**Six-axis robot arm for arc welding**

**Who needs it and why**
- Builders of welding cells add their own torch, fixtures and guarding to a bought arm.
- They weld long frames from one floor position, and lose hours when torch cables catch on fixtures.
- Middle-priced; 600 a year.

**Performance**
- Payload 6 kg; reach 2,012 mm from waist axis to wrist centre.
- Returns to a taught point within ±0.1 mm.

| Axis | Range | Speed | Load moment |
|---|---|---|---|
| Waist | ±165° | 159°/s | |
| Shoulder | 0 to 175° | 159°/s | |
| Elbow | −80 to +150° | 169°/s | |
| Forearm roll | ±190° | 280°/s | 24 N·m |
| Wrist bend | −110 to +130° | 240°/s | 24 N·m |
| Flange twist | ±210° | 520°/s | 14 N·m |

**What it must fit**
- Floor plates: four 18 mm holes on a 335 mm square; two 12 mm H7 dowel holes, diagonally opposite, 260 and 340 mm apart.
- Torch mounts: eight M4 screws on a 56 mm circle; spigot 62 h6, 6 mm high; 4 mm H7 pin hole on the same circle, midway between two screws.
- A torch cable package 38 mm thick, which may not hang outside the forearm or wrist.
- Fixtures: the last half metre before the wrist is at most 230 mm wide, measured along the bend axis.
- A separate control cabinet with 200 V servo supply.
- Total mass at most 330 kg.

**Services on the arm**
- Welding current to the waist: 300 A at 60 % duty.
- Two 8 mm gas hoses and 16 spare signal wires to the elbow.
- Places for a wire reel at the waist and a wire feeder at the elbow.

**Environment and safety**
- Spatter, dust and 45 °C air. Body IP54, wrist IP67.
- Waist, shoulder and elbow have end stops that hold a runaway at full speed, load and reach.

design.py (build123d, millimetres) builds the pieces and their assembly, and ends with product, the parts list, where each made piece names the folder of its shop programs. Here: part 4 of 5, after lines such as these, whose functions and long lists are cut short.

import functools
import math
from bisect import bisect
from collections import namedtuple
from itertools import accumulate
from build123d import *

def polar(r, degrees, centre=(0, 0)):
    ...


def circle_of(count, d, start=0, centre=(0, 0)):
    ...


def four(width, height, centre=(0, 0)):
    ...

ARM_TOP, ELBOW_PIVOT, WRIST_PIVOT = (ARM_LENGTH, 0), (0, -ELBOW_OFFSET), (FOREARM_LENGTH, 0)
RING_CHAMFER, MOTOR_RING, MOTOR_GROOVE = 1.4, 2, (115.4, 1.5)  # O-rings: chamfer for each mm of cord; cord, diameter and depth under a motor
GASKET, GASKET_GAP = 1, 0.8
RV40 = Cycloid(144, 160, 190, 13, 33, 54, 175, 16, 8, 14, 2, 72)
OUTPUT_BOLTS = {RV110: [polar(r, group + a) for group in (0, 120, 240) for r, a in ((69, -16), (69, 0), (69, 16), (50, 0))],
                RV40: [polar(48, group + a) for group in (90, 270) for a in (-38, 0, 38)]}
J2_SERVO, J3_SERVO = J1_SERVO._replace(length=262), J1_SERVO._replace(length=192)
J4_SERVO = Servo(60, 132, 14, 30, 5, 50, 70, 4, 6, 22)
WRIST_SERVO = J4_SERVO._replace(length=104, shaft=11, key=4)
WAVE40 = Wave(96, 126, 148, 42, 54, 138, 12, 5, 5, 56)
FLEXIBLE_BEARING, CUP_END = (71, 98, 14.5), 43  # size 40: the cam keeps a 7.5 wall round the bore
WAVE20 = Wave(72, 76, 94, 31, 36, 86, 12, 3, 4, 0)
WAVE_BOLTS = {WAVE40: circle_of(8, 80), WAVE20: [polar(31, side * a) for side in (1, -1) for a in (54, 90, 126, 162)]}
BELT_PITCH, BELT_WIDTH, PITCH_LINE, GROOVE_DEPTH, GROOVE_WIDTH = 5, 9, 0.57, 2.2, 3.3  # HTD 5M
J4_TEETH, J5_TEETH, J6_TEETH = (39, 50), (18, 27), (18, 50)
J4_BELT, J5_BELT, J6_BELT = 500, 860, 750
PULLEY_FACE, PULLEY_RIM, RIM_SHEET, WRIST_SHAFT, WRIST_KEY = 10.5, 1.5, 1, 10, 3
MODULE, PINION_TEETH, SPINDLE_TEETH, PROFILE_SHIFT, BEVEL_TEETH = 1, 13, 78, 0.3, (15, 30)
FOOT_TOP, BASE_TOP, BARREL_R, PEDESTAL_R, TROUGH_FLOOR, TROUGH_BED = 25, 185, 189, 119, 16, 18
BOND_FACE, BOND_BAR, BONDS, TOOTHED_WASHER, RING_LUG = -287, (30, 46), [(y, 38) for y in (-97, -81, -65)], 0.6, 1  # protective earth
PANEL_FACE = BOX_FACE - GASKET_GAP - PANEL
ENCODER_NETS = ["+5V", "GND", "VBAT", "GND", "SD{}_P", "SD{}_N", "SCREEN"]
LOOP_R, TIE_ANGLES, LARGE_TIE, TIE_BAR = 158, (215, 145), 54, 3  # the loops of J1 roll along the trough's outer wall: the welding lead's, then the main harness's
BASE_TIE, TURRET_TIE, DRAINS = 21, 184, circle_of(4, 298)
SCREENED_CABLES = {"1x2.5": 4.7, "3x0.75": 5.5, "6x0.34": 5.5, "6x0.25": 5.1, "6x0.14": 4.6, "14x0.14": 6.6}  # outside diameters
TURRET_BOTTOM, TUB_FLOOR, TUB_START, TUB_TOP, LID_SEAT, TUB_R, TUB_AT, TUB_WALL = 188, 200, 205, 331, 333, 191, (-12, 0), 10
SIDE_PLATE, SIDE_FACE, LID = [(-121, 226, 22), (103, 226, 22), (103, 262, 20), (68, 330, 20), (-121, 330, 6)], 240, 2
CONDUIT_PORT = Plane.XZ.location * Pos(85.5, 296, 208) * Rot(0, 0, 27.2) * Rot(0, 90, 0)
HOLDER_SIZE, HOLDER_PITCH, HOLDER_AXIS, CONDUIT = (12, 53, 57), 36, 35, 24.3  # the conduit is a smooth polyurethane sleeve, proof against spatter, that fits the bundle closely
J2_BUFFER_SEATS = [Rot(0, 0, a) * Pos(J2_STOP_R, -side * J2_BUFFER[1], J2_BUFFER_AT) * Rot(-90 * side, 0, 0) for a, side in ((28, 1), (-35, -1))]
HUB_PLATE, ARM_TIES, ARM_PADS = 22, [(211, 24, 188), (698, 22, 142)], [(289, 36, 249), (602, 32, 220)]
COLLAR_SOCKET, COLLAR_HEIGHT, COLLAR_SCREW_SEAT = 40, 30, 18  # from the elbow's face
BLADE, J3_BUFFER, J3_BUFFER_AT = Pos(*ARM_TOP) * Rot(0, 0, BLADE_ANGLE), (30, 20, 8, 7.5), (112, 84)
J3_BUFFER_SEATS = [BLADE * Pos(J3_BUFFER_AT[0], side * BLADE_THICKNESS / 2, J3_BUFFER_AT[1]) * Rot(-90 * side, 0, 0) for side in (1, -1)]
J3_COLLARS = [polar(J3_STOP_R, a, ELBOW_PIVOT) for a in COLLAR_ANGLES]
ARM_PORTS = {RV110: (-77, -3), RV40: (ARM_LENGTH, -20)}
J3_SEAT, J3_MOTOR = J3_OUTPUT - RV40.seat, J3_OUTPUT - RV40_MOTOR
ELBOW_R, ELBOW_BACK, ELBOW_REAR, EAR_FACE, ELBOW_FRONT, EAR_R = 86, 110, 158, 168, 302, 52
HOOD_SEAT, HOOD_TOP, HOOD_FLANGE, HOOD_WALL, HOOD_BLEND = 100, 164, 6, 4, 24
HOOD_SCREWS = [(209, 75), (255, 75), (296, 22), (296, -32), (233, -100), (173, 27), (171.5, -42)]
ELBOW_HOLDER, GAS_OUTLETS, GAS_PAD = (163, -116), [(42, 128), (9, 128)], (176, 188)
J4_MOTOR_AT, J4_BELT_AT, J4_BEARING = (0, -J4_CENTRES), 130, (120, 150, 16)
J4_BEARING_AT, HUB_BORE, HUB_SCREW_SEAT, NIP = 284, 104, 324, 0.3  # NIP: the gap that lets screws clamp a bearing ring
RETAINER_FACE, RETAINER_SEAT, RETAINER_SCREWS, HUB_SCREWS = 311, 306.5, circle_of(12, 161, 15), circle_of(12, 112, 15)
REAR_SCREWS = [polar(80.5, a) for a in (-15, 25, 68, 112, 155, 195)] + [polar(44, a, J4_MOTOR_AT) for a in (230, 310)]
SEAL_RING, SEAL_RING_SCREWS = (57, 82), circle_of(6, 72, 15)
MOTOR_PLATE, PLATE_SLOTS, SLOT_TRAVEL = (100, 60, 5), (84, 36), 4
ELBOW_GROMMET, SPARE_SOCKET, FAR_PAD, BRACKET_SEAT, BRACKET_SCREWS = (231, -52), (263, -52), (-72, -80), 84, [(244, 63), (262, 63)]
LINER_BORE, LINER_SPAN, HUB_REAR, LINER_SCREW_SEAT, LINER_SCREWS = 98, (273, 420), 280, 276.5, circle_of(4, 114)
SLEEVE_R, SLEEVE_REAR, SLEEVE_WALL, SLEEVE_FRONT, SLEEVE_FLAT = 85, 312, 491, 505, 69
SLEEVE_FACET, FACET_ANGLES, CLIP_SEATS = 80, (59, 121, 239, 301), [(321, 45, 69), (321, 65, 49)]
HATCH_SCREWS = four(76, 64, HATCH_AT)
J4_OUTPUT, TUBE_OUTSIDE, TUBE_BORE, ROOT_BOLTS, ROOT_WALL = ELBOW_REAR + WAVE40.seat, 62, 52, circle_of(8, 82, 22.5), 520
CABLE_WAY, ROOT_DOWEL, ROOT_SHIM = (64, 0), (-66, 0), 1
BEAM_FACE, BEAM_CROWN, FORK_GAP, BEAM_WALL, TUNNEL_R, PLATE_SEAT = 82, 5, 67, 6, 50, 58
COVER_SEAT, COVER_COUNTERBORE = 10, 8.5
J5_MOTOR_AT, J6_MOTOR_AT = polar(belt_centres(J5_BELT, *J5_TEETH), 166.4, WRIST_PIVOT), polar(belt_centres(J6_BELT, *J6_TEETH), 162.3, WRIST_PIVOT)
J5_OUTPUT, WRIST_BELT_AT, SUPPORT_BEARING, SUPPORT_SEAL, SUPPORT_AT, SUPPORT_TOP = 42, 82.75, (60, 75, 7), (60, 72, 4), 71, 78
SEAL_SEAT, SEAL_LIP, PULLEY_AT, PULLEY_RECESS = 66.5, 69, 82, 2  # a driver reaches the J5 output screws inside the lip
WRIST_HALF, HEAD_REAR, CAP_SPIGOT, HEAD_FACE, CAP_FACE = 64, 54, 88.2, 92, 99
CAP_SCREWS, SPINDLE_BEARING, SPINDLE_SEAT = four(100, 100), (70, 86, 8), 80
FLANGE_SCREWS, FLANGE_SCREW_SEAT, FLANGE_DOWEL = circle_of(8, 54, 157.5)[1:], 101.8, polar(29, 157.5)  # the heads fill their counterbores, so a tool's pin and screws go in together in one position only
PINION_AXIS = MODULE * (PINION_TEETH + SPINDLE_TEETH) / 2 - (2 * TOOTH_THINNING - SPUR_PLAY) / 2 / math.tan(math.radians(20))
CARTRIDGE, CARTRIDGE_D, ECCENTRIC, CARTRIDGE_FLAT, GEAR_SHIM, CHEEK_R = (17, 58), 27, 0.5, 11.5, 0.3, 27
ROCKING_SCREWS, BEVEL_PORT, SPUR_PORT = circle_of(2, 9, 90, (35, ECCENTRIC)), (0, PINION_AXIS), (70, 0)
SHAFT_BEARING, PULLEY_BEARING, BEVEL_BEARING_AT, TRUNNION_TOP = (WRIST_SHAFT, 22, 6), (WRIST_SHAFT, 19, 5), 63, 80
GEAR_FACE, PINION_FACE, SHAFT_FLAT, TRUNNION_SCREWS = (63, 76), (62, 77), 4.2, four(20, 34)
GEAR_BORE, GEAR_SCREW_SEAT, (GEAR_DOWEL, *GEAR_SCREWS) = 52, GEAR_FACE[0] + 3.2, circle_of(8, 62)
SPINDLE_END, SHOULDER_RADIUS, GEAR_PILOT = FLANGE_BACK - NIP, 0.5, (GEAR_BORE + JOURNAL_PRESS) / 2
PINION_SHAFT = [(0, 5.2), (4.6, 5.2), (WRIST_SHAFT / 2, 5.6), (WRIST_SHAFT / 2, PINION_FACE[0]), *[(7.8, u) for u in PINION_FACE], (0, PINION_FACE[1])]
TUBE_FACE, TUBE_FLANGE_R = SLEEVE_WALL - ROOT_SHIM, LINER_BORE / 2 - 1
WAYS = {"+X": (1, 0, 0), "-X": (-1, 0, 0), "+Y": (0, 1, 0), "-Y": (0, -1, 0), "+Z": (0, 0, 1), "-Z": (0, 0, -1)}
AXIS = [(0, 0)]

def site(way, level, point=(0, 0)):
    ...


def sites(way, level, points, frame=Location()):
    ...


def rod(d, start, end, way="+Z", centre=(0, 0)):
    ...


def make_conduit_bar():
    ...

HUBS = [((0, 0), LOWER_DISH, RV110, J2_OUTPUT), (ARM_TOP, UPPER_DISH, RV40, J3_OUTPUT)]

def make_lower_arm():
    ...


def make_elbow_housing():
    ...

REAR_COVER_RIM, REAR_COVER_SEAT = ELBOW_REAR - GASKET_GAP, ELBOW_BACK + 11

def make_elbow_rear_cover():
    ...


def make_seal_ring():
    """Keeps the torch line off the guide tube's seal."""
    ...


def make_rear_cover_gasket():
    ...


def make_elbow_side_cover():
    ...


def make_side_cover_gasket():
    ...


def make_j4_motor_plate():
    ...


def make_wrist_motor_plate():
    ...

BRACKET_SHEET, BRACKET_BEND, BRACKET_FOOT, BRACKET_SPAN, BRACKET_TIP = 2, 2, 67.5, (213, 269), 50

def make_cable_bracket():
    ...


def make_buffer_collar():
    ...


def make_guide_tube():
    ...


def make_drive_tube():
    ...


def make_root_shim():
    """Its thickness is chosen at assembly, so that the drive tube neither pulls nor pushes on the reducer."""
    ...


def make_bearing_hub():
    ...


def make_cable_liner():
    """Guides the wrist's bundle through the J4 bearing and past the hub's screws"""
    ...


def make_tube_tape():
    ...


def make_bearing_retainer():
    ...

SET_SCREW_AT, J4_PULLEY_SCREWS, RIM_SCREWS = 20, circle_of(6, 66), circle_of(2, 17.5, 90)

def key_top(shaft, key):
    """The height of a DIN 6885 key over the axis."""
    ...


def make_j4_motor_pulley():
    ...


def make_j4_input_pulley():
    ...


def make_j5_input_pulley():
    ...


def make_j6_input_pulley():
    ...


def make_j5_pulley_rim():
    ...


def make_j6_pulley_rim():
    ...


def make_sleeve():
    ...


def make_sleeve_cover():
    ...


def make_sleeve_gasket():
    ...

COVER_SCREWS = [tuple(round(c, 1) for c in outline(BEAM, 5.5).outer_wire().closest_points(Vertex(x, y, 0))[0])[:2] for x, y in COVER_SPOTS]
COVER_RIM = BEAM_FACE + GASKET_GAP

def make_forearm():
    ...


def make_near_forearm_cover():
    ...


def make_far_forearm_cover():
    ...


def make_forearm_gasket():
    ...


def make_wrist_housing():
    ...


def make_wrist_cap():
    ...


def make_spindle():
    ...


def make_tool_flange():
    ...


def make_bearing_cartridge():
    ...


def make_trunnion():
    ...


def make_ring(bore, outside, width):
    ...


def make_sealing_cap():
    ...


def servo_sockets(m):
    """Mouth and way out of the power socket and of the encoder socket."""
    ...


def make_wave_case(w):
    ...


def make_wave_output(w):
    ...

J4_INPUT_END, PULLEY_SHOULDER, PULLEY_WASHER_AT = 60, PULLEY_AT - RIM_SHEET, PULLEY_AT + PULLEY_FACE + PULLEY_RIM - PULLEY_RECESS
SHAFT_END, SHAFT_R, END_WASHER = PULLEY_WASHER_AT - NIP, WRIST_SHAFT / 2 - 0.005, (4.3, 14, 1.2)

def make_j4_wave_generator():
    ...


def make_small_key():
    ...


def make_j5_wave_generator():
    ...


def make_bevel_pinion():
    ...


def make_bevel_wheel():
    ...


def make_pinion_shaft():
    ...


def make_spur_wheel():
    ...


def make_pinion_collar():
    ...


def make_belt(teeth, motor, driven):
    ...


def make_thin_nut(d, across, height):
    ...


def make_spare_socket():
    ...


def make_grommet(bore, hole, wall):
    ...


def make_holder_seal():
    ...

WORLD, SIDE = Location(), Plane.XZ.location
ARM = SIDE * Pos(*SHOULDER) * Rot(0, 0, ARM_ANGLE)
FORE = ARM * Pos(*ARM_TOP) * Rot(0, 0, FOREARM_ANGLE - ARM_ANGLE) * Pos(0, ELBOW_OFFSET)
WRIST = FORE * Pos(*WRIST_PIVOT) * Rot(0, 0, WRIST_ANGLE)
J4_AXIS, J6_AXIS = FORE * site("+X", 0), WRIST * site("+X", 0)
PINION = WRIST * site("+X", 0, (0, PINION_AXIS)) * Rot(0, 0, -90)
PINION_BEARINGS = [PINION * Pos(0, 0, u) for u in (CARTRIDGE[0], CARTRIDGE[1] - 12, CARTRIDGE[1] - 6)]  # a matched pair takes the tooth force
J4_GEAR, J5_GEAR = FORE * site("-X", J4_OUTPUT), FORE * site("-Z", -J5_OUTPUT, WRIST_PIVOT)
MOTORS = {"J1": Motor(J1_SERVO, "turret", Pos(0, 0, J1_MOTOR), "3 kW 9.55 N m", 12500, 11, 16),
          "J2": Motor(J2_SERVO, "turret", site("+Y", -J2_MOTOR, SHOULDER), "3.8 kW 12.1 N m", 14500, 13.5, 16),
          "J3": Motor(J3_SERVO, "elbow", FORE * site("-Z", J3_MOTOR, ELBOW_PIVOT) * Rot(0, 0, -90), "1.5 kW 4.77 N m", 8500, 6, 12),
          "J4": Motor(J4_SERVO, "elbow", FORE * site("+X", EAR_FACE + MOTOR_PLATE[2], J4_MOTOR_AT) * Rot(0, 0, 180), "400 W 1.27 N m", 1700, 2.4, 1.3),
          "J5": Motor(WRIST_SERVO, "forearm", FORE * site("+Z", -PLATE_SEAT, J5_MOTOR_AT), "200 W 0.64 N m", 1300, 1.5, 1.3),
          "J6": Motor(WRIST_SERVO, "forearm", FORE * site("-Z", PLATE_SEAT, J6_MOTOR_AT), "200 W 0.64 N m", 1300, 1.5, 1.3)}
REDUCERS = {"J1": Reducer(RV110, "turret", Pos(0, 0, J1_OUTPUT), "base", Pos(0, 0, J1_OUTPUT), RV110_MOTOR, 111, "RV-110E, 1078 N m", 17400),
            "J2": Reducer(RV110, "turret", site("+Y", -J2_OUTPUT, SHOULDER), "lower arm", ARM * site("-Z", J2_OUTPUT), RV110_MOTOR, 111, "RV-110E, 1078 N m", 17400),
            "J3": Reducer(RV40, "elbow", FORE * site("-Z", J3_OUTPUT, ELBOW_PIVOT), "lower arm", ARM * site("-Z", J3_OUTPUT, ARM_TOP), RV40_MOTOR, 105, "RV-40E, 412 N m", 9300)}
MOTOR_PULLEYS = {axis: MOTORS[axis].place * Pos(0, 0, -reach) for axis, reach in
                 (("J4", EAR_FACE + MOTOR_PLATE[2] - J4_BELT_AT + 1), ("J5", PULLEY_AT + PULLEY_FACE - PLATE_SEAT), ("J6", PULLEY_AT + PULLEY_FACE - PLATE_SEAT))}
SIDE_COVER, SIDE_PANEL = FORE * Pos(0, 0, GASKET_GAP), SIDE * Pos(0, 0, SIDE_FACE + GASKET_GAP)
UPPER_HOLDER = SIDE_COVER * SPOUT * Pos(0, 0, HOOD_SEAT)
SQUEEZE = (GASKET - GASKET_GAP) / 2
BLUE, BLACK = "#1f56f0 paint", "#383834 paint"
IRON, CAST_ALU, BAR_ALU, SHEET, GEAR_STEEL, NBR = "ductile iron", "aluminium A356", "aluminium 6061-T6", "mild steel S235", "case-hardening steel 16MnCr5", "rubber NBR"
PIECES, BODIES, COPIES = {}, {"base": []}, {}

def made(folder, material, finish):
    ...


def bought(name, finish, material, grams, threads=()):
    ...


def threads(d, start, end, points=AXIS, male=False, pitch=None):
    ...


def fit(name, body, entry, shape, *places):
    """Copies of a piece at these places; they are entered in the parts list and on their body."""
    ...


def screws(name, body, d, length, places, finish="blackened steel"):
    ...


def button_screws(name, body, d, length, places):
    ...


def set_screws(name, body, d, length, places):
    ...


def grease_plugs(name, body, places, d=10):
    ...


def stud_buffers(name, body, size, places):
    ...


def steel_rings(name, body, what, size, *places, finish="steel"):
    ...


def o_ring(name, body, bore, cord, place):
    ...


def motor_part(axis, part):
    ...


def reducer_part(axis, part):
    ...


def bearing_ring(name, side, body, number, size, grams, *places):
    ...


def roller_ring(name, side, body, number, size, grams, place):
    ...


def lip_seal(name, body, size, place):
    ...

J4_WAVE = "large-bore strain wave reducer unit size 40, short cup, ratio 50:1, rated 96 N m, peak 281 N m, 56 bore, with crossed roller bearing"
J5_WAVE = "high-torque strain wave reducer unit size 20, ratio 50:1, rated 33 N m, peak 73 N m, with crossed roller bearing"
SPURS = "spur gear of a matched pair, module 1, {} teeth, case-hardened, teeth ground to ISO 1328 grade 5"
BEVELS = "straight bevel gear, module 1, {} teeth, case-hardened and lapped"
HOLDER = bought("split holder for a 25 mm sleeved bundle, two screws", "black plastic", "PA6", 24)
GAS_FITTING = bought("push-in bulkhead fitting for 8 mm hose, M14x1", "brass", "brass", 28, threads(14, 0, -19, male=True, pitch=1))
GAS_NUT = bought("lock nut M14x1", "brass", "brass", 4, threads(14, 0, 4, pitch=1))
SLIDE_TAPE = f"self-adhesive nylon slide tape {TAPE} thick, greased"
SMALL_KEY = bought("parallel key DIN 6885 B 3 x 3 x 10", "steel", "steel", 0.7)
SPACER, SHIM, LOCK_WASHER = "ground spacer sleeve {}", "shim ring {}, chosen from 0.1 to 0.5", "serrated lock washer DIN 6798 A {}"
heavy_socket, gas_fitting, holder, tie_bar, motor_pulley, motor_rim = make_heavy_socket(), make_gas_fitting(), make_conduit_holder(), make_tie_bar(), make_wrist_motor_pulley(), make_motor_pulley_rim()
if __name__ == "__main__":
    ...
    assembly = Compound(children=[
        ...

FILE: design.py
        *motor_part("J2", "brake"),  # J2 motor brake
        *motor_part("J2", "encoder"),  # J2 motor encoder
        *screws("J2 flange screw", MOTORS["J2"].on, J2_SERVO.screw, 25, sites("+Z", J2_SERVO.flange, circle_of(4, J2_SERVO.circle, 45), MOTORS["J2"].place)),  # J2 flange screw
        *fit("Lower arm", "lower arm", made("lower_arm", IRON, BLUE), make_lower_arm(), ARM),  # Lower arm
        *grease_plugs("Hub grease plug", "lower arm", [ARM * Pos(*ARM_PORTS[reducer], dish[1]) for _, dish, reducer, _ in HUBS]),  # Hub grease plug
        *fit("Conduit bar", "lower arm", made("conduit_bar", SHEET, BLACK), make_conduit_bar(), *[ARM * Pos(p) * Rot(0, 0, 90) for p in ARM_TIES]),  # Conduit bar
        *screws("Conduit bar screw", "lower arm", 6, 12, [s for x, y, z in ARM_TIES for s in sites("+Z", z + TIE_BAR, circle_of(2, LARGE_TIE, 90, (x, y)), ARM)], "zinc steel"),  # Conduit bar screw
        *reducer_part("J3", "case"),  # J3 reducer case
        *reducer_part("J3", "main bearing"),  # J3 reducer main bearing
        *reducer_part("J3", "lip seal"),  # J3 reducer lip seal
        *reducer_part("J3", "carrier"),  # J3 reducer carrier
        *reducer_part("J3", "cycloid disc"),  # J3 reducer cycloid disc
        *reducer_part("J3", "crankshaft"),  # J3 reducer crankshaft
        *reducer_part("J3", "input gear"),  # J3 reducer input gear
        *o_ring("J3 O-ring", REDUCERS["J3"].case_on, RV40.body - 5, 3, REDUCERS["J3"].case * Pos(0, 0, RV40.seat + 8)),  # J3 O-ring
        *o_ring("J3 motor O-ring", REDUCERS["J3"].case_on, J3_SERVO.pilot, MOTOR_RING, MOTORS["J3"].place * Pos(0, 0, -MOTOR_GROOVE[1] / 2)),  # J3 motor O-ring
        *screws("J3 case screw", REDUCERS["J3"].case_on, RV40.screw, 35, sites("-Z", RV40.front, circle_of(RV40.count, RV40.circle, 180 / RV40.count), REDUCERS["J3"].case)),  # J3 case screw
        *screws("J3 output screw", REDUCERS["J3"].carrier_on, RV40.bolt, 40, sites("-Z", -HUB_PLATE, OUTPUT_BOLTS[RV40], REDUCERS["J3"].carrier)),  # J3 output screw
        *screws("J3 gear screw, thread lock", "J3 rotor", 6, 25, sites("-Z", -J3_SERVO.stub - 10, AXIS, MOTORS["J3"].place)),  # J3 gear screw, thread lock
        *motor_part("J3", "stator"),  # J3 motor stator
        *motor_part("J3", "rotor"),  # J3 motor rotor
        *motor_part("J3", "brake"),  # J3 motor brake
        *motor_part("J3", "encoder"),  # J3 motor encoder
        *screws("J3 flange screw", MOTORS["J3"].on, J3_SERVO.screw, 25, sites("+Z", J3_SERVO.flange, circle_of(4, J3_SERVO.circle, 45), MOTORS["J3"].place)),  # J3 flange screw
        *fit("Elbow housing", "elbow", made("elbow_housing", CAST_ALU, BLUE), make_elbow_housing(), FORE),  # Elbow housing
        *grease_plugs("J3 grease plug", "elbow", sites("-Z", 0, circle_of(2, 144, 90, ELBOW_PIVOT), FORE)),  # J3 grease plug
        *stud_buffers("J3 buffer", "lower arm", J3_BUFFER, [ARM * seat for seat in J3_BUFFER_SEATS]),  # J3 buffer
        *fit("J3 buffer collar", "elbow", made("j3_buffer_collar", "alloy steel 42CrMo4", "blackened steel"), make_buffer_collar(), *sites("+Z", J3_SEAT, J3_COLLARS, FORE)),  # J3 buffer collar
        *screws("J3 buffer screw, thread lock", "elbow", 8, 70, sites("+Z", J3_SEAT + COLLAR_SCREW_SEAT, J3_COLLARS, FORE), "zinc steel"),  # J3 buffer screw, thread lock
        *fit("J4 reducer case", "elbow", bought(J4_WAVE, "steel", "steel", 2500), make_wave_case(WAVE40), J4_GEAR),  # J4 reducer case
        *fit("J4 reducer flexspline", "forearm", bought(J4_WAVE, "steel", "steel", 760, threads(5, 0, 12.5, WAVE_BOLTS[WAVE40])), make_wave_output(WAVE40), J4_GEAR),  # J4 reducer flexspline
        *fit("J4 reducer wave generator", "J4 input", bought(J4_WAVE, "steel", "steel", 500, threads(3, J4_INPUT_END, J4_INPUT_END - 10, J4_PULLEY_SCREWS)), make_j4_wave_generator(), J4_GEAR),  # J4 reducer wave generator
        *fit("J4 reducer flexible bearing", "J4 input", bought(J4_WAVE, "steel", "steel", 260), make_ring(*FLEXIBLE_BEARING), J4_GEAR * site("-Z", CUP_END)),  # J4 reducer flexible bearing
        *screws("J4 case screw", "elbow", 5, 20, sites("+Z", WAVE40.length, circle_of(WAVE40.count, WAVE40.circle, 15), J4_GEAR)),  # J4 case screw
        *fit("Guide tube", "forearm", made("guide_tube", "acetal (POM)", "black plastic"), make_guide_tube(), J4_AXIS * Pos(0, 0, ELBOW_BACK)),  # Guide tube
        *fit("Drive tube", "forearm", made("drive_tube", CAST_ALU, "aluminium"), make_drive_tube(), J4_AXIS),  # Drive tube
        *fit("Tube tape", "forearm", bought(SLIDE_TAPE, "white plastic", "PA6", 32), make_tube_tape(), J4_AXIS),  # Tube tape
        *screws("J4 output screw", "forearm", 5, 20, sites("+Z", J4_OUTPUT + 10, WAVE_BOLTS[WAVE40], J4_AXIS)),  # J4 output screw
        *fit("J4 input pulley", "J4 input", made("j4_input_pulley", BAR_ALU, "aluminium"), make_j4_input_pulley(), J4_GEAR * Pos(0, 0, J4_INPUT_END)),  # J4 input pulley
        *screws("J4 pulley screw, thread lock", "J4 input", 3, 20, sites("+Z", J4_INPUT_END + PULLEY_FACE + PULLEY_RIM, J4_PULLEY_SCREWS, J4_GEAR)),  # J4 pulley screw, thread lock
        *motor_part("J4", "stator"),  # J4 motor stator
        *motor_part("J4", "rotor"),  # J4 motor rotor
        *motor_part("J4", "brake"),  # J4 motor brake
        *motor_part("J4", "encoder"),  # J4 motor encoder
        *screws("J4 flange screw", MOTORS["J4"].on, J4_SERVO.screw, 10, sites("+Z", J4_SERVO.flange, circle_of(4, J4_SERVO.circle, 45), MOTORS["J4"].place)),  # J4 flange screw
        *set_screws("J4 set screw, thread lock", "J4 rotor", 4, 5, sites("+X", key_top(J4_SERVO.shaft, J4_SERVO.key) + 5, [(0, SET_SCREW_AT)], MOTOR_PULLEYS["J4"])),  # J4 set screw, thread lock
        *fit("J4 motor plate", "elbow", made("j4_motor_plate", SHEET, "zinc steel"), make_j4_motor_plate(), FORE * site("+X", EAR_FACE, J4_MOTOR_AT)),  # J4 motor plate
        *screws("J4 plate screw", "elbow", 4, 12, sites("+X", EAR_FACE + MOTOR_PLATE[2], four(*PLATE_SLOTS, J4_MOTOR_AT), FORE)),  # J4 plate screw
        *fit("J4 motor pulley", "J4 rotor", made("j4_motor_pulley", BAR_ALU, "aluminium"), make_j4_motor_pulley(), MOTOR_PULLEYS["J4"]),  # J4 motor pulley
        *fit("J4 belt", "elbow", bought(f"toothed belt HTD {J4_BELT}-5M-9, 5 mm pitch", "black rubber", "rubber CR", 18), make_belt(J4_TEETH, J4_MOTOR_AT, (0, 0)), J4_AXIS * Pos(0, 0, J4_BELT_AT)),  # J4 belt
        *fit("Rear cover gasket", "elbow", made("rear_cover_gasket", NBR, "black rubber"), make_rear_cover_gasket(), J4_AXIS * Pos(0, 0, REAR_COVER_RIM - SQUEEZE)),  # Rear cover gasket
        *fit("Elbow rear cover", "elbow", made("elbow_rear_cover", CAST_ALU, BLUE), make_elbow_rear_cover(), FORE),  # Elbow rear cover
        *lip_seal("Guide tube seal", "elbow", (55, 63, 5), J4_AXIS * Pos(0, 0, ELBOW_BACK)),  # Guide tube seal
        *fit("Seal ring", "elbow", made("seal_ring", SHEET, BLACK), make_seal_ring(), J4_AXIS * Pos(0, 0, ELBOW_BACK - LID)),  # Seal ring
        *screws("Seal ring screw", "elbow", 3, 8, sites("-X", ELBOW_BACK - LID, SEAL_RING_SCREWS, FORE)),  # Seal ring screw
        *screws("Rear cover screw", "elbow", 5, 45, sites("-X", REAR_COVER_SEAT, REAR_SCREWS, FORE)),  # Rear cover screw
        *fit("Cable bracket", "elbow", made("cable_bracket", SHEET, "zinc steel"), make_cable_bracket(), FORE),  # Cable bracket
        *screws("Cable bracket screw", "elbow", 4, 10, sites("+Z", BRACKET_SEAT + BRACKET_SHEET, BRACKET_SCREWS, FORE)),  # Cable bracket screw
        *fit("Elbow grommet", "elbow", bought("split multi-cable sealing grommet 13 x 22 x 8", "black rubber", NBR, 4), make_grommet(13, 22, 8), FORE * site("-Z", FAR_PAD[1], ELBOW_GROMMET)),  # Elbow grommet
        *fit("Spare signal socket", "elbow", bought("M23 panel socket, 16 crimp contacts in a snap-in insert, M20x1.5", "zinc steel", "brass", 45, threads(20, 0, -9, male=True, pitch=1.5)), make_spare_socket(), FORE * site("-Z", FAR_PAD[1], SPARE_SOCKET)),  # Spare signal socket
        *fit("Upper conduit holder", "elbow", HOLDER, holder, UPPER_HOLDER),  # Upper conduit holder

        *screws("Upper holder screw, thread lock", "elbow", 4, 20, sites("+Z", 12, circle_of(2, HOLDER_PITCH, 90), UPPER_HOLDER)),  # Upper holder screw, thread lock
        *fit("Holder seal", "elbow", bought("self-adhesive closed-cell EPDM foam strip 12 x 4", "black rubber", "foam", 1), make_holder_seal(), UPPER_HOLDER),  # Holder seal
        *fit("Side cover gasket", "elbow", made("side_cover_gasket", NBR, "black rubber"), make_side_cover_gasket(), FORE * Pos(0, 0, HOOD_SEAT - SQUEEZE)),  # Side cover gasket
        *fit("Elbow side cover", "elbow", made("elbow_side_cover", CAST_ALU, BLUE), make_elbow_side_cover(), SIDE_COVER),  # Elbow side cover
        *screws("Side cover screw", "elbow", 4, 16, sites("+Z", HOOD_SEAT + HOOD_FLANGE, HOOD_SCREWS, SIDE_COVER)),  # Side cover screw
        *fit("Gas outlet", "elbow", GAS_FITTING, gas_fitting, *sites("-X", GAS_PAD[0], GAS_OUTLETS, SIDE_COVER)),  # Gas outlet
        *fit("Gas outlet nut", "elbow", GAS_NUT, make_thin_nut(14, 17, 4), *sites("+X", GAS_PAD[1], GAS_OUTLETS, SIDE_COVER)),  # Gas outlet nut
        *roller_ring("J4 bearing", "outer", "elbow", "RB12016", J4_BEARING, 720, J4_AXIS * Pos(0, 0, J4_BEARING_AT)),  # J4 bearing outer ring
        *roller_ring("J4 bearing", "inner", "forearm", "RB12016", J4_BEARING, 720, J4_AXIS * Pos(0, 0, J4_BEARING_AT)),  # J4 bearing inner ring
        *fit("Bearing hub", "forearm", made("bearing_hub", "steel C45", "blackened steel"), make_bearing_hub(), J4_AXIS),  # Bearing hub
        *fit("Cable liner", "forearm", made("cable_liner", "acetal (POM)", "black plastic"), make_cable_liner(), J4_AXIS),  # Cable liner
        *screws("Liner screw, thread lock", "forearm", 3, 8, sites("-Z", LINER_SCREW_SEAT, LINER_SCREWS, J4_AXIS)),  # Liner screw, thread lock
        *screws("Hub screw, thread lock", "forearm", 4, 40, sites("+Z", HUB_SCREW_SEAT, HUB_SCREWS, J4_AXIS)),  # Hub screw, thread lock
        *fit("Bearing retainer", "elbow", made("bearing_retainer", BAR_ALU, BLUE), make_bearing_retainer(), J4_AXIS),  # Bearing retainer
        *screws("Retainer screw, thread lock", "elbow", 4, 16, sites("+Z", RETAINER_SEAT, RETAINER_SCREWS, J4_AXIS)),  # Retainer screw, thread lock
        *fit("Root shim", "forearm", made("root_shim", SHEET, "zinc steel"), make_root_shim(), J4_AXIS * Pos(0, 0, TUBE_FACE)),  # Root shim
        *fit("Sleeve", "forearm", made("sleeve", CAST_ALU, BLUE), make_sleeve(), FORE),  # Sleeve
        *screws("Clip seat screw", "forearm", 4, 8, [FORE * Pos(p) for p in CLIP_SEATS]),  # Clip seat screw
        *fit("Sleeve gasket", "forearm", made("sleeve_gasket", NBR, "black rubber"), make_sleeve_gasket(), *[FORE * Rot(a, 0, 0) * Pos(0, 0, SLEEVE_FLAT - SQUEEZE) for a in (0, 180)]),  # Sleeve gasket
        *fit("Sleeve cover", "forearm", made("sleeve_cover", "aluminium 5052-H32", BLUE), make_sleeve_cover(), *[FORE * Rot(a, 0, 0) * Pos(0, 0, SLEEVE_FLAT + GASKET_GAP) for a in (0, 180)]),  # Sleeve cover
        *screws("Sleeve cover screw, thread lock", "forearm", 5, 10, [s for a in (0, 180) for s in sites("+Z", SLEEVE_FLAT + GASKET_GAP + LID, HATCH_SCREWS, FORE * Rot(a, 0, 0))]),  # Sleeve cover screw, thread lock
        *fit("Forearm cable grip", "forearm", bought("split multi-cable sealing grommet 12 x 20 x 11", "black rubber", NBR, 3), make_ring(12, 21, 11), FORE * site("-X", SLEEVE_FRONT, CABLE_WAY)),  # Forearm cable grip
        *fit("Root dowel", "forearm", {"bought": "ISO2338 6x16"}, rod(6, 0, 16), FORE * site("+X", SLEEVE_FRONT - 8, ROOT_DOWEL)),  # Root dowel
        *fit("Forearm", "forearm", made("forearm", CAST_ALU, BLUE), make_forearm(), FORE),  # Forearm
        *screws("Root screw", "forearm", 6, 40, sites("+X", ROOT_WALL, ROOT_BOLTS, FORE)),  # Root screw
        *motor_part("J5", "stator"),  # J5 motor stator
        *motor_part("J5", "rotor"),  # J5 motor rotor
        *motor_part("J5", "brake"),  # J5 motor brake
        *motor_part("J5", "encoder"),  # J5 motor encoder
        *screws("J5 flange screw", MOTORS["J5"].on, WRIST_SERVO.screw, 10, sites("+Z", WRIST_SERVO.flange, circle_of(4, WRIST_SERVO.circle, 45), MOTORS["J5"].place)),  # J5 flange screw
        *set_screws("J5 set screw, thread lock", "J5 rotor", 4, 5, sites("+X", key_top(WRIST_SERVO.shaft, WRIST_SERVO.key) + 5, [(0, SET_SCREW_AT)], MOTOR_PULLEYS["J5"])),  # J5 set screw, thread lock
        *motor_part("J6", "stator"),  # J6 motor stator
        *motor_part("J6", "rotor"),  # J6 motor rotor
        *motor_part("J6", "brake"),  # J6 motor brake
        *motor_part("J6", "encoder"),  # J6 motor encoder
        *screws("J6 flange screw", MOTORS["J6"].on, WRIST_SERVO.screw, 10, sites("+Z", WRIST_SERVO.flange, circle_of(4, WRIST_SERVO.circle, 45), MOTORS["J6"].place)),  # J6 flange screw
        *set_screws("J6 set screw, thread lock", "J6 rotor", 4, 5, sites("+X", key_top(WRIST_SERVO.shaft, WRIST_SERVO.key) + 5, [(0, SET_SCREW_AT)], MOTOR_PULLEYS["J6"])),  # J6 set screw, thread lock
        *fit("Wrist motor plate", "forearm", made("wrist_motor_plate", SHEET, "zinc steel"), make_wrist_motor_plate(), *[MOTORS[a].place * Pos(0, 0, -MOTOR_PLATE[2]) for a in ("J5", "J6")]),  # Wrist motor plate
        *screws("J5 plate screw", "forearm", 4, 12, sites("-Z", -MOTOR_PLATE[2], four(*PLATE_SLOTS), MOTORS["J5"].place)),  # J5 plate screw
        *screws("J6 plate screw", "forearm", 4, 12, sites("-Z", -MOTOR_PLATE[2], four(*PLATE_SLOTS), MOTORS["J6"].place)),  # J6 plate screw
        *fit("Wrist motor pulley", "J5 rotor", made("wrist_motor_pulley", BAR_ALU, "aluminium"), motor_pulley, MOTOR_PULLEYS["J5"]),  # Wrist motor pulley
        *fit("Wrist motor pulley", "J6 rotor", made("wrist_motor_pulley", BAR_ALU, "aluminium"), motor_pulley, MOTOR_PULLEYS["J6"]),  # Wrist motor pulley
        *[rim for a in ("J5", "J6") for rim in fit("Motor pulley rim", f"{a} rotor", made("motor_pulley_rim", SHEET, "zinc steel"), motor_rim, MOTOR_PULLEYS[a] * Pos(0, 0, -RIM_SHEET))],  # Motor pulley rim
        *button_screws("J5 rim screw, thread lock", "J5 rotor", 3, 8, sites("-Z", -RIM_SHEET, RIM_SCREWS, MOTOR_PULLEYS["J5"])),  # J5 rim screw, thread lock
        *button_screws("J6 rim screw, thread lock", "J6 rotor", 3, 8, sites("-Z", -RIM_SHEET, RIM_SCREWS, MOTOR_PULLEYS["J6"])),  # J6 rim screw, thread lock
        *fit("J5 belt", "forearm", bought(f"toothed belt HTD {J5_BELT}-5M-9, 5 mm pitch", "black rubber", "rubber CR", 30), make_belt(J5_TEETH, J5_MOTOR_AT, WRIST_PIVOT), FORE * Pos(0, 0, -WRIST_BELT_AT - BELT_WIDTH)),  # J5 belt
        *fit("J6 belt", "forearm", bought(f"toothed belt HTD {J6_BELT}-5M-9, 5 mm pitch", "black rubber", "rubber CR", 27), make_belt(J6_TEETH, J6_MOTOR_AT, WRIST_PIVOT), FORE * Pos(0, 0, WRIST_BELT_AT)),  # J6 belt
        *fit("J5 reducer case", "forearm", bought(J5_WAVE, "steel", "steel", 620), make_wave_case(WAVE20), J5_GEAR),  # J5 reducer case
        *fit("J5 reducer flexspline", "wrist", bought(J5_WAVE, "steel", "steel", 270, threads(4, 0, 10, WAVE_BOLTS[WAVE20])), make_wave_output(WAVE20), WRIST * site("-Z", -J5_OUTPUT)),  # J5 reducer flexspline
        *fit("J5 reducer wave generator", "J5 input", bought(J5_WAVE, "steel", "steel", 110, threads(4, SHAFT_END - J5_OUTPUT, SHAFT_END - J5_OUTPUT - 10)), make_j5_wave_generator(), J5_GEAR),  # J5 reducer wave generator
        *o_ring("J5 O-ring", "forearm", WAVE20.body, 1, J5_GEAR * Pos(0, 0, WAVE20.seat - 0.5)),  # J5 O-ring
        *screws("J5 case screw, thread lock", "forearm", 3, 12, sites("+Z", WAVE20.length, circle_of(WAVE20.count, WAVE20.circle, 15), J5_GEAR)),  # J5 case screw, thread lock
        *screws("J5 output screw", "wrist", 4, 20, sites("+Z", -30, WAVE_BOLTS[WAVE20], WRIST)),  # J5 output screw
        *fit("Pulley key", "J5 input", SMALL_KEY, make_small_key(), J5_GEAR * Pos(0, 0, SHAFT_END - J5_OUTPUT)),  # Pulley key
        *fit("J5 input pulley", "J5 input", made("j5_input_pulley", BAR_ALU, "aluminium"), make_j5_input_pulley(), J5_GEAR * Pos(0, 0, PULLEY_AT - J5_OUTPUT)),  # J5 input pulley
        *fit("J5 pulley rim", "J5 input", made("j5_pulley_rim", SHEET, "zinc steel"), make_j5_pulley_rim(), J5_GEAR * Pos(0, 0, PULLEY_SHOULDER - J5_OUTPUT)),  # J5 pulley rim
        *steel_rings("J5 pulley washer", "J5 input", "hardened washer {}", END_WASHER, J5_GEAR * Pos(0, 0, PULLEY_WASHER_AT - J5_OUTPUT)),  # J5 pulley washer
        *button_screws("J5 pulley screw, thread lock", "J5 input", 4, 10, [J5_GEAR * Pos(0, 0, PULLEY_WASHER_AT + END_WASHER[2] - J5_OUTPUT)]),  # J5 pulley screw, thread lock
        *fit("Forearm gasket", "forearm", made("forearm_gasket", NBR, "black rubber"), make_forearm_gasket(), *[FORE * Pos(0, 0, z - SQUEEZE) for z in (BEAM_FACE, -COVER_RIM)]),  # Forearm gasket
        *fit("Near forearm cover", "forearm", made("near_forearm_cover", CAST_ALU, BLUE), make_near_forearm_cover(), FORE * Pos(0, 0, COVER_RIM)),  # Near forearm cover
        *screws("Near cover screw", "forearm", 4, 20, sites("+Z", COVER_RIM + COVER_SEAT, COVER_SCREWS, FORE)),  # Near cover screw
        *fit("Far forearm cover", "forearm", made("far_forearm_cover", CAST_ALU, BLUE), make_far_forearm_cover(), FORE * Pos(0, 0, -COVER_RIM)),  # Far forearm cover
        *screws("Far cover screw", "forearm", 4, 20, sites("-Z", -COVER_RIM - COVER_SEAT, COVER_SCREWS, FORE)),  # Far cover screw
        *bearing_ring("J5 bearing", "outer", "forearm", "6712 C3", SUPPORT_BEARING, 62, WRIST * Pos(0, 0, SUPPORT_AT)),  # J5 bearing outer ring
        *bearing_ring("J5 bearing", "inner", "wrist", "6712 C3", SUPPORT_BEARING, 62, WRIST * Pos(0, 0, SUPPORT_AT)),  # J5 bearing inner ring
        *lip_seal("J5 seal", "forearm", SUPPORT_SEAL, WRIST * site("-Z", SEAL_SEAT + SUPPORT_SEAL[2])),  # J5 seal
        *fit("Wrist housing", "wrist", made("wrist_housing", CAST_ALU, BLUE), make_wrist_housing(), WRIST),  # Wrist housing
        *fit("Trunnion", "wrist", made("trunnion", "steel C45", "blackened steel"), make_trunnion(), WRIST),  # Trunnion
        *screws("Trunnion screw", "wrist", 4, 16, sites("+Z", 72.5, TRUNNION_SCREWS, WRIST)),  # Trunnion screw
        *o_ring("Trunnion O-ring", "wrist", 28, 1, WRIST * Pos(0, 0, WRIST_HALF - 0.5)),  # Trunnion O-ring
        *bearing_ring("Bevel bearing", "outer", "wrist", 6900, SHAFT_BEARING, 10, WRIST * Pos(0, 0, BEVEL_BEARING_AT)),  # Bevel bearing outer ring
        *bearing_ring("Bevel bearing", "inner", "J6 input", 6900, SHAFT_BEARING, 10, WRIST * Pos(0, 0, BEVEL_BEARING_AT)),  # Bevel bearing inner ring
        *steel_rings("Bevel spacer", "J6 input", SPACER, (10.1, 12.5, 6), WRIST * Pos(0, 0, BEVEL_BEARING_AT + SHAFT_BEARING[2])),  # Bevel spacer
        *steel_rings("Bevel shim", "J6 input", SHIM, (10.1, 13, GEAR_SHIM), WRIST * Pos(0, 0, BEVEL_BEARING_AT - GEAR_SHIM)),  # Bevel shim
        *steel_rings("Pulley spacer", "J6 input", SPACER, (10.1, 12.5, PULLEY_SHOULDER - TRUNNION_TOP), WRIST * Pos(0, 0, TRUNNION_TOP)),  # Pulley spacer
        *bearing_ring("Pulley bearing", "outer", "wrist", 6800, PULLEY_BEARING, 5, WRIST * Pos(0, 0, TRUNNION_TOP - PULLEY_BEARING[2])),  # Pulley bearing outer ring
        *bearing_ring("Pulley bearing", "inner", "J6 input", 6800, PULLEY_BEARING, 5, WRIST * Pos(0, 0, TRUNNION_TOP - PULLEY_BEARING[2])),  # Pulley bearing inner ring
        *fit("Bevel pinion", "J6 input", bought(BEVELS.format(BEVEL_TEETH[0]) + ", on its shaft", "steel", GEAR_STEEL, 23, threads(4, SHAFT_END - PINION_AXIS, SHAFT_END - PINION_AXIS - 10)), make_bevel_pinion(), WRIST * Pos(0, 0, PINION_AXIS)),  # Bevel pinion
        *fit("Pulley key", "J6 input", SMALL_KEY, make_small_key(), WRIST * Pos(0, 0, SHAFT_END)),  # Pulley key
        *fit("J6 input pulley", "J6 input", made("j6_input_pulley", BAR_ALU, "aluminium"), make_j6_input_pulley(), WRIST * Pos(0, 0, PULLEY_AT)),  # J6 input pulley
        *fit("J6 pulley rim", "J6 input", made("j6_pulley_rim", SHEET, "zinc steel"), make_j6_pulley_rim(), WRIST * Pos(0, 0, PULLEY_SHOULDER)),  # J6 pulley rim
        *steel_rings("J6 pulley washer", "J6 input", "hardened washer {}", END_WASHER, WRIST * Pos(0, 0, PULLEY_WASHER_AT)),  # J6 pulley washer
        *button_screws("J6 pulley screw, thread lock", "J6 input", 4, 10, [WRIST * Pos(0, 0, PULLEY_WASHER_AT + END_WASHER[2])]),  # J6 pulley screw, thread lock
        *fit("Bearing cartridge", "wrist", made("bearing_cartridge", "steel C45", "steel"), make_bearing_cartridge(), PINION * Pos(0, ECCENTRIC)),  # Bearing cartridge
        *set_screws("Cartridge set screw, thread lock", "wrist", 4, 6, sites("+Z", PINION_AXIS + CARTRIDGE_FLAT + 6, ROCKING_SCREWS, WRIST)),  # Cartridge set screw, thread lock
        *steel_rings("Cartridge shim", "wrist", SHIM, (22, 26.8, GEAR_SHIM), PINION * Pos(0, ECCENTRIC, CARTRIDGE[1])),  # Cartridge shim
        *set_screws("Bevel grease plug, thread lock", "wrist", 6, 6, sites("+Y", CHEEK_R - 1.5, [BEVEL_PORT], WRIST)),  # Bevel grease plug, thread lock
        *set_screws("Spur grease plug, thread lock", "wrist", 6, 6, sites("+Z", WRIST_HALF, [SPUR_PORT], WRIST)),  # Spur grease plug, thread lock
        *bearing_ring("Pinion bearing", "outer", "wrist", 6900, SHAFT_BEARING, 10, *PINION_BEARINGS),  # Pinion bearing outer ring
        *bearing_ring("Pinion bearing", "inner", "J6 pinion", 6900, SHAFT_BEARING, 10, *PINION_BEARINGS),  # Pinion bearing inner ring
        *steel_rings("Pinion spacer", "J6 pinion", SPACER, (10.1, 12.5, 23), PINION * Pos(0, 0, CARTRIDGE[0] + SHAFT_BEARING[2])),  # Pinion spacer
        *fit("Pinion collar", "J6 pinion", bought("ground spacer sleeve 10.1 x 13 x 4, chamfered inside", "steel", "steel", 1.6), make_pinion_collar(), PINION * Pos(0, 0, CARTRIDGE[1])),  # Pinion collar
        *fit("Pinion shaft", "J6 pinion", bought(SPURS.format(PINION_TEETH) + ", on its shaft", "steel", GEAR_STEEL, 49, threads(4, PINION_SHAFT[0][1], PINION_SHAFT[0][1] + 9)), make_pinion_shaft(), PINION),  # Pinion shaft
        *fit("Bevel wheel", "J6 pinion", bought(BEVELS.format(BEVEL_TEETH[1]) + ", D bore 10 for a press fit", "steel", GEAR_STEEL, 28), make_bevel_wheel(), PINION),  # Bevel wheel
        *steel_rings("Bevel wheel washer", "J6 pinion", "hardened washer {}", END_WASHER, PINION * site("-Z", 5)),  # Bevel wheel washer
        *screws("Bevel wheel screw, thread lock", "J6 pinion", 4, 8, sites("-Z", 5 - END_WASHER[2], AXIS, PINION)),  # Bevel wheel screw, thread lock
        *fit("Sealing cap", "wrist", bought("flanged end cap seal NBR 32 x 5", "black rubber", NBR, 6), make_sealing_cap(), PINION * Pos(0, 0, -20)),  # Sealing cap
        *lip_seal("Spindle rear seal", "wrist", (50, 58, 4), J6_AXIS * Pos(0, 0, 57)),  # Spindle rear seal
        *roller_ring("J6 bearing", "outer", "wrist", "RA7008", SPINDLE_BEARING, 100, J6_AXIS * Pos(0, 0, SPINDLE_SEAT)),  # J6 bearing outer ring
        *roller_ring("J6 bearing", "inner", "flange", "RA7008", SPINDLE_BEARING, 100, J6_AXIS * Pos(0, 0, SPINDLE_SEAT)),  # J6 bearing inner ring
        *fit("Spindle", "flange", made("spindle", "steel C45", "steel"), make_spindle(), J6_AXIS),  # Spindle
        *fit("Spur wheel", "flange", bought(SPURS.format(SPINDLE_TEETH) + f", bore {GEAR_BORE}", "steel", GEAR_STEEL, 250), make_spur_wheel(), J6_AXIS),  # Spur wheel
        *screws("Spur wheel screw, thread lock", "flange", 3, 16, sites("-Z", GEAR_SCREW_SEAT, GEAR_SCREWS, J6_AXIS)),  # Spur wheel screw, thread lock
        *fit("Spur wheel dowel", "flange", {"bought": "ISO2338 4x10"}, rod(4, 0, 10), J6_AXIS * Pos(*GEAR_DOWEL, GEAR_FACE[1] - 5)),  # Spur wheel dowel
        *fit("Tool flange", "flange", made("tool_flange", "steel C45", "blackened steel"), make_tool_flange(), J6_AXIS),  # Tool flange
        *screws("Flange screw, thread lock", "flange", 3, 20, sites("+Z", FLANGE_SCREW_SEAT, FLANGE_SCREWS, J6_AXIS)),  # Flange screw, thread lock
        *fit("Flange dowel", "flange", {"bought": "ISO2338 4x10"}, rod(4, 0, 10), J6_AXIS * Pos(*FLANGE_DOWEL, SPINDLE_END - 5)),  # Flange dowel
        *steel_rings("J6 bearing shim", "wrist", SHIM, (81, 85.8, 0.2), J6_AXIS * site("-Z", CAP_SPIGOT)),  # J6 bearing shim
        *o_ring("Wrist cap O-ring", "wrist", SPINDLE_BEARING[1], 1.5, J6_AXIS * Pos(0, 0, HEAD_FACE - 0.75)),  # Wrist cap O-ring
        *fit("Wrist cap", "wrist", made("wrist_cap", BAR_ALU, BLUE), make_wrist_cap(), J6_AXIS),  # Wrist cap
        *lip_seal("Flange seal", "wrist", (70, 78, 5), J6_AXIS * site("-Z", 98)),  # Flange seal
        *screws("Wrist cap screw", "wrist", 4, 12, sites("+Z", 97, CAP_SCREWS, J6_AXIS)),  # Wrist cap screw
    ])

    def point(frame, *xyz):
        return [round(c, 3) for c in (frame * Pos(*xyz)).position]

    def heading(frame, way):
        return [round(c, 6) for c in (frame * Pos(Vector(WAYS.get(way, way)).normalized())).position - frame.position]

    def named(*names):
        """Copies by their own names, by their piece's name up to its comma, or by the start of it followed by *."""
        return [c for n in names for c in ([c for piece in COPIES if piece.startswith(n[:-1]) for c in COPIES[piece]] if n.endswith("*") else COPIES.get(n) or COPIES.get(f"{n}, thread lock", [n]))]

    def put(frame, way, travel, *steps):
        """One step for each name; names joined by + go in together."""
        return [{"put": named(*step.split(" + ")), "from": heading(frame, way), "travel": travel} for step in steps]

    def group(name, first, *steps):
        return [{"group": name, "steps": [{"put": named(*first.split(" + "))}, *sum(steps, [])]}]

    def rings(name, number=1):
        return f"{name} outer ring-{number} + {name} inner ring-{number}"

    def motor(axis):
        return " + ".join(f"{axis} motor {part}" for part in ("stator", "rotor", "brake", "encoder"))

    def geared_motor(axis):
        place = MOTORS[axis].place
        return group(f"{axis} motor", motor(axis), put(place, "-Z", 70, f"{axis} motor O-ring", f"{axis} reducer input gear", f"{axis} gear screw")) + put(place, "+Z", 260, f"@{axis} motor", f"{axis} flange screw")

    def cycloid(axis):
        parts = " + ".join(f"{axis} reducer {p}" for p in ("case", "carrier", "main bearing", "lip seal", "cycloid disc", "crankshaft"))
        return group(f"{axis} reducer", parts, put(REDUCERS[axis].case, "+Z", 30, f"{axis} O-ring")) + put(REDUCERS[axis].case, "-Z", 80, f"@{axis} reducer", f"{axis} case screw")

    def belted_motor(axis, mount, wheel, rim=None):
        place = MOTORS[axis].place
        pulley_steps = put(place, "-Z", 45, wheel) + put(place, "+X", 12, f"{axis} set screw")
        on_bench, in_place, after_belt = (pulley_steps, [], put(place, "-Z", 20, rim, f"{axis} rim screw")) if rim else ([], pulley_steps, [])
        # The belt is endless, not wound: it is hung on the input pulley, slid onto the rimless side of the motor pulley and tensioned by sliding the motor plate
        return group(f"{axis} motor", motor(axis), put(place, "-Z", 45, mount), put(place, "+Z", 130, f"{axis} flange screw"), on_bench) + \
            put(place, "-Z" if rim else "+Z", 150, f"@{axis} motor", f"{axis} plate screw") + in_place + [{"put": named(f"{axis} belt"), "in_place": "wound"}] + after_belt

    def earth_studs(frame, way, *numbers):
        return put(frame, way, 50, *[" + ".join(f"{piece}-{k}" for k in numbers) for piece in ("Earth stud washer", "Earth stud")])

    def hinge(name, on, moves, frame, span=None):
        return {"name": name, "type": "hinge", "on": on, "moves": moves, "at": point(frame, 0, 0, 0), "axis": heading(frame, "+Z"), **({"range": list(span)} if span else {})}

    order = [
        {"put": ["Base-1"]},
        {"put": ["Wear tape-1"], "in_place": "wound"},
        *put(WORLD, "+Z", 40, "Breather plug", "Tie bar-1 + Tie bar-2", "Base tie screw", "Earth screw washer", "Earth screw", "Waist seal"),
        *put(WORLD, "+Y", 20, "Waist buffer-1", "Foot grease plug"), *put(WORLD, "-Y", 20, "Waist buffer-2"), *earth_studs(WORLD, "-X", 1, 2, 3),
        *group("turret", "Turret", cycloid("J1"), put(WORLD, "-Z", 40, "Tie bar-3 + Tie bar-4", "Turret tie screw"), cycloid("J2")),
        *put(WORLD, "+Z", 100, "@turret"),
        *put(WORLD, "-Z", 150, "J1 output screw", "Grease plug"),
        *put(WORLD, "-X", 40, "Grease nipple"),
        *put(WORLD, "+Z", 40, "J1 grease plug"), *earth_studs(WORLD, "+Z", 4),
        *put(WORLD, "+Y", 30, "J2 grease plug"),
        *put(WORLD, "+X", 20, "Turret grommet"), *put(CONDUIT_PORT, "+Z", 25, "Conduit grommet"),
        *geared_motor("J1"), *geared_motor("J2"),
        *group("lower arm", "Lower arm", *[put(ARM * seat, "+Z", 15, name) for name, seat in zip(named("J2 buffer", "J3 buffer"), J2_BUFFER_SEATS + J3_BUFFER_SEATS)], earth_studs(ARM, "+Z", 5)),
        *put(SIDE, "+Z", 80, "@lower arm", "J2 output screw", "Hub grease plug", "Conduit bar-2"),
        {"put": ["Conduit bar-1"], "path": [[length * c for c in heading(ARM, way)] for way, length in (("+Z", 14), ("-X", 70), ("+Z", 60))]},
        *put(SIDE, "+Z", 80, "Conduit bar screw"),
        *group("J4 reducer", "J4 reducer *", put(FORE, "+X", 300, "Guide tube", "Drive tube", "J4 output screw"), [{"put": ["Tube tape-1"], "in_place": "wound"}],
               put(FORE, "-X", 40, "J4 input pulley", "J4 pulley screw")),
        *group("rear cover", "Elbow rear cover", put(FORE, "-X", 20, "Guide tube seal", "Seal ring", "Seal ring screw")),
        *group("elbow", "Elbow housing", cycloid("J3"), put(FORE, "-Z", 30, "J3 grease plug", "Elbow grommet"), geared_motor("J3"),
               put(FORE, "-X", 370, "@J4 reducer"), put(FORE, "-X", 40, "J4 case screw"), belted_motor("J4", "J4 motor plate", "J4 motor pulley"),
               put(FORE, "-X", 60, "Rear cover gasket", "@rear cover", "Rear cover screw"),
               put(FORE, "+Z", 120, "J3 buffer collar", "J3 buffer screw", "Side cover gasket", "Upper conduit holder", "Upper holder screw", "Holder seal")),
        *put(FORE, "-Z", 120, "@elbow"), *put(FORE, "+Z", 60, "J3 output screw"),
        *group("J4 bearing", "Bearing hub", put(FORE, "+X", 30, rings("J4 bearing")), put(FORE, "-X", 160, "Cable liner", "Liner screw")),
        *group("sleeve", "Sleeve", put(FORE, "+X", 30, "Root dowel", "Forearm cable grip"), put(FORE, "+Z", 30, "Clip seat screw")),
        *put(FORE, "+X", 250, "@J4 bearing", "Bearing retainer", "Retainer screw", "Root shim", "@sleeve", "Hub screw"), *put(FORE, "+X", 60, "Forearm", "Root screw"),
        *group("pinion", "Bearing cartridge", put(WRIST, "+X", 70, rings("Pinion bearing", 2), rings("Pinion bearing", 3)), put(WRIST, "-X", 40, "Pinion spacer", rings("Pinion bearing")), put(WRIST, "+X", 70, "Pinion collar", "Pinion shaft"),
               put(WRIST, "-X", 30, "Bevel wheel", "Bevel wheel washer", "Bevel wheel screw")),
        *group("spindle", "Spindle", put(WRIST, "-X", 30, "Spur wheel dowel", "Spur wheel", "Spur wheel screw"), put(WRIST, "+X", 30, rings("J6 bearing"), "Flange dowel", "Tool flange", "Flange screw")),
        # Both meshes are set on the bench with the trunnion tried in place, and greased; none of it is a step here
        *group("wrist", "Wrist housing", put(WRIST, "-X", 110, "Cartridge shim", "@pinion", "Sealing cap"), put(WRIST, "+Z", 20, "Cartridge set screw", "Spur grease plug"), put(WRIST, "+Y", 20, "Bevel grease plug"),
               put(WRIST, "+X", 50, "Spindle rear seal", "@spindle", "J6 bearing shim", "Wrist cap O-ring", "Wrist cap", "Wrist cap screw", "Flange seal")),
        *group("trunnion", "Trunnion", put(WRIST, "+Z", 20, rings("Pulley bearing")),
               put(WRIST, "-Z", 40, rings("J5 bearing"), "Trunnion O-ring", "Bevel spacer", rings("Bevel bearing"), "Bevel shim", "Bevel pinion"), put(WRIST, "+Z", 20, "Pulley spacer"), put(WRIST, "+X", 10, "Pulley key-2")),
        *group("J5 reducer", "J5 reducer *", put(FORE, "+Z", 40, "J5 O-ring")),
        *put(WRIST, "+X", 140, "@wrist"),
        *put(FORE, "-Z", 60, "@J5 reducer", "J5 case screw"), *put(FORE, "+Z", 25, "J5 output screw", "J5 seal"),
        *put(FORE, "+Z", 40, "@trunnion", "Trunnion screw", "J6 pulley rim", "J6 input pulley", "J6 pulley washer", "J6 pulley screw"),
        *put(FORE, "+X", 10, "Pulley key-1"), *put(FORE, "-Z", 40, "J5 pulley rim", "J5 input pulley", "J5 pulley washer", "J5 pulley screw"),
        *belted_motor("J5", "Wrist motor plate-1", "Wrist motor pulley-1", "Motor pulley rim-1"), *belted_motor("J6", "Wrist motor plate-2", "Wrist motor pulley-2", "Motor pulley rim-2"),
        # The bracket goes in with its cables tied on; the spare socket's insert is wired first and snapped into the shell once that is screwed home
        *put(FORE, "+Z", 120, "Cable bracket", "Cable bracket screw"), *put(FORE, "-Z", 20, "Spare signal socket"),
        *group("connector plate", "Connector plate", put(WORLD, "-X", 50, "Power socket + Signal socket", "Socket screw", "Welding terminal + Gas inlet"), put(WORLD, "+X", 40, "Welding terminal nut + Gas inlet nut", "Board standoff", "Encoder board", "Board screw")),
        *group("battery door", "Battery door", put(WORLD, "+X", 30, "Encoder battery", "Battery screw")),
        *put(WORLD, "-X", 50, "Connector gasket", "@connector plate", "Connector plate screw", "Battery gasket", "@battery door", "Battery door screw"),
        *group("side plate", "Turret side plate", put(SIDE, "+Z", 40, "Welding outlet + Blind grommet"), put(SIDE, "-Z", 40, "Welding outlet nut")),
        *put(SIDE, "+Z", 50, "Side plate gasket", "@side plate", "Side plate screw"), *put(WORLD, "+Z", 40, "Top plate gasket", "Turret top plate", "Top plate screw"),
        *group("side cover", "Elbow side cover", put(FORE, "-X", 30, "Gas outlet"), put(FORE, "+X", 20, "Gas outlet nut")),
        *put(FORE, "+Z", 70, "@side cover", "Side cover screw", "Sleeve gasket-1", "Sleeve cover-1", " + ".join(COPIES["Sleeve cover screw, thread lock"][:4]), "Forearm gasket-1", "Near forearm cover", "Near cover screw"),
        *put(FORE, "-Z", 25, "Sleeve gasket-2", "Sleeve cover-2", " + ".join(COPIES["Sleeve cover screw, thread lock"][4:]), "Forearm gasket-2", "Far forearm cover", "Far cover screw"),
    ]

    # Rails, all from the controller's cabinet, whose two-channel stop circuit cuts the first two:
    #   200 V three-phase from six servo amplifiers: Power socket, U, V, W and PE to each motor under screens, 11, 13.5, 6, 2.4, 1.5 and 1.5 A;
    #   24 V from six brake outputs: Power socket, two more cores to each motor, 0.9 A (J1 to J3) and 0.3 A; the brakes close without it;
    #   5 V, 0.6 A, and six serial pairs: Signal socket, encoder board, one screened cable an encoder; the 3.6 V battery keeps the turn counts.
    # Earth: from the Power socket to the base, and on to turret and lower arm by leads of their own. The drain wire of a motor cable's screen is crimped with PE at both ends;
    #   an encoder cable's screen has a pin of its own, which the board takes through its standoffs to the connector plate.
    # Passed through for the user: 16 spare cores and two gas hoses to the elbow, and the welding lead to the turret.
    def end(on, by, frame, at, out, **more):
        return {"on": on, "by": by, "at": point(frame, *at), "out": heading(frame, out), **more}

    def hold(frame, at, along, **by):
        return {"at": point(frame, *at), "along": heading(frame, along), **by}

    def via(frame, *points):
        return [point(frame, *p) for p in points]

    def contacts(on, y, z, pins, columns):
        """Crimp contacts at the back of a base socket, in rows from height z down."""
        spots = {str(pin): [PANEL_FACE + 14, y + 6 * (k % columns - (columns - 1) / 2), z - 8 * (k // columns)] for k, pin in enumerate(pins)}
        return end(on, "spring", WORLD, [sum(c) / len(spots) for c in zip(*spots.values())], "+X", pins=spots)  # crimped contacts that snap into the insert

    def motor_plug(axis, k, by):
        m, leaves = MOTORS[axis], {"J1": "-Z", "J2": "-X", "J5": "-X", "J6": "-X"}.get(axis, "+X")
        return end(f"{axis} motor stator-1", by, m.place, *servo_sockets(m.servo)[k], exit=heading(m.place, leaves), keyed="axis label",
                   **({"row": heading(m.place, "+Y")} if m.servo is WRIST_SERVO else {"fitted_in_place": True}))

    def trough(r, *places):
        return [[*(round(c, 1) for c in polar(r, a)), z] for a, z in places]

    def loop_ties(k, across):
        """The ties of a loop of J1, on the base and under the turret."""
        frame, (out, back) = Rot(0, 0, TIE_ANGLES[k]), ("+Y", "-Y")[::1 - 2 * k]
        return {"base": hold(frame, (LOOP_R, 0, BASE_TIE + TIE_BAR + across / 2), out, tie=f"Tie bar-{k + 1}"),
                "turret": hold(frame, (LOOP_R, 0, TURRET_TIE - TIE_BAR - across / 2), back, tie=f"Tie bar-{k + 3}")}

    def loop(k, across, reach):
        """Its way along the trough's wall: out over the floor, round a bend reach degrees from the ties, and back under the turret."""
        low, high = TROUGH_FLOOR + across / 2 + 2.5, TURRET_BOTTOM - across / 2 - 4
        shares = [(0.2, 0), (0.4, 0), (0.6, 0), (0.8, 0), (0.94, 0.15), (1, 0.5), (0.94, 0.85), (0.8, 1), (0.6, 1), (0.4, 1), (0.2, 1)]
        return [p for out, up in shares for p in trough(174 - across / 2 if up else LOOP_R, (TIE_ANGLES[k] + (1 - 2 * k) * reach * out, round(low + (high - low) * up)))]

    def first_pin(axis):
        return 6 * list(MOTORS).index(axis)

    def motor_ends(*axes):
        plugs = {J4_SERVO: ("M12 power 6", "M12 8"), WRIST_SERVO: ("Micro-Fit 2x3", "Nano-Fit 2x4")}
        return {f"{axis} {what}": motor_plug(axis, k, plugs.get(MOTORS[axis].servo, ("M23 6", "M17 7"))[k]) for axis in axes for k, what in enumerate(("motor", "encoder"))}

    def wrist_plugs(out, mates):
        """One half of the two plug pairs under the elbow's side cover, where the forearm's harness parts from the arm's."""
        return {name: {"by": by, "body": "elbow", "at": point(FORE, *at), "out": heading(FORE, out), "row": heading(FORE, "+X"), "mates": f"{mates}.{name}"}
                for name, by, at in (("wrist power", "Micro-Fit 2x6", (224, -18, 143)), ("wrist signals", "Micro-Fit 2x7", (224, -18, 116)))}

    def earth_lug(number, seat, out):
        return end(f"Earth stud-{number}", "ring M5", seat, (0, 0, TOOTHED_WASHER), out, row=heading(seat, "+Z"))

    def motor_cores(axis):
        amps, brake = MOTORS[axis].amps, 0.9 if axis in REDUCERS else 0.3
        return [(f"{axis} U", 1, "red", amps), (f"{axis} V", 2, "white", amps), (f"{axis} W", 3, "black", amps), ("PE", 4, "green-yellow", 0),
                (f"{axis} brake +", 5, "brown", brake), (f"{axis} brake -", 6, "blue", brake)]

    def cable(kind, cores, start, finish, **more):
        """start and finish: an end, and how many of its pins come before this cable's."""
        return {"kind": kind, "from": start[0], "to": finish[0], "cores": [[net, str(start[1] + pin), str(finish[1] + pin), *rest] for net, pin, *rest in cores], **more}

    def screened(size, kind, cores, start, finish):
        return cable(f"{size} screened {kind} with drain wire", cores, start, finish, d=SCREENED_CABLES[size])

    def power_cable(axis, mm2, start=None, finish=None):
        return screened(f"6x{mm2}", "ETFE robot cable 600 V", [*motor_cores(axis), earthed_screen], start or ("power", first_pin(axis)), finish or (f"{axis} motor", 0))

    def encoder_cable(axis, start=None, finish=None):
        cores = [(net.format(axis[1]), k + 1, *((drain, 0) if net == "SCREEN" else (colours[k], 0.1))) for k, net in enumerate(ENCODER_NETS)]
        return screened("6x0.14", "twisted-pair ETFE robot cable", cores, start or (f"{axis} board", 0), finish or (f"{axis} encoder", 0))

    def heavy_cables(axis, count, mm2):
        """The phases run count to a cable, and brake and earth apart from them, so that none is too thick for the loop of J1. Their drain wires are spliced into one at each end."""
        cores, ends = motor_cores(axis), (("power", first_pin(axis)), (f"{axis} motor", 0))
        return [*(screened(f"{count}x{mm2}", "ETFE robot cable 600 V", cores[k:k + count] + [earthed_screen] * (k == 0), *ends) for k in range(0, 3, count)),
                cable("2x0.34 ETFE robot cable", cores[4:], *ends), encoder_cable(axis)]

    def covered(cover, *way):
        return {"via": list(way), "cover": cover}

    colours = ["white", "brown", "green", "yellow", "grey", "pink", "blue", "red", "black", "violet", "grey-pink", "red-blue", "white-green", "brown-green", "white-yellow", "yellow-brown"]  # DIN 47100
    drain = "bare 0.14 mm2"  # a screen's drain wire, which is none of its cable's cores
    earthed_screen = ("PE", 4, drain, 0)
    heavy = {"J1": (1, 2.5), "J2": (1, 2.5), "J3": (3, 0.75)}
    paired_nets = ["+5V_IN", "GND", *(f"SD{k}_{line}" for k in range(1, 7) for line in "PN")]  # each two in turn share a twist
    bow = [(254, 44, 12), (280, 39, -45), (315, 39, -92), (350, 39, -112), (390, 39, -104), (430, 41, -66), (465, 54, -20)]  # along, from and round the axis of J4
    built = "J6 plate screw-1"  # all are pulled in once the links stand; the loops of J1 are fed and tied through the mouth of the connector box
    harnesses = [
        {"name": "Arm", "after": built,
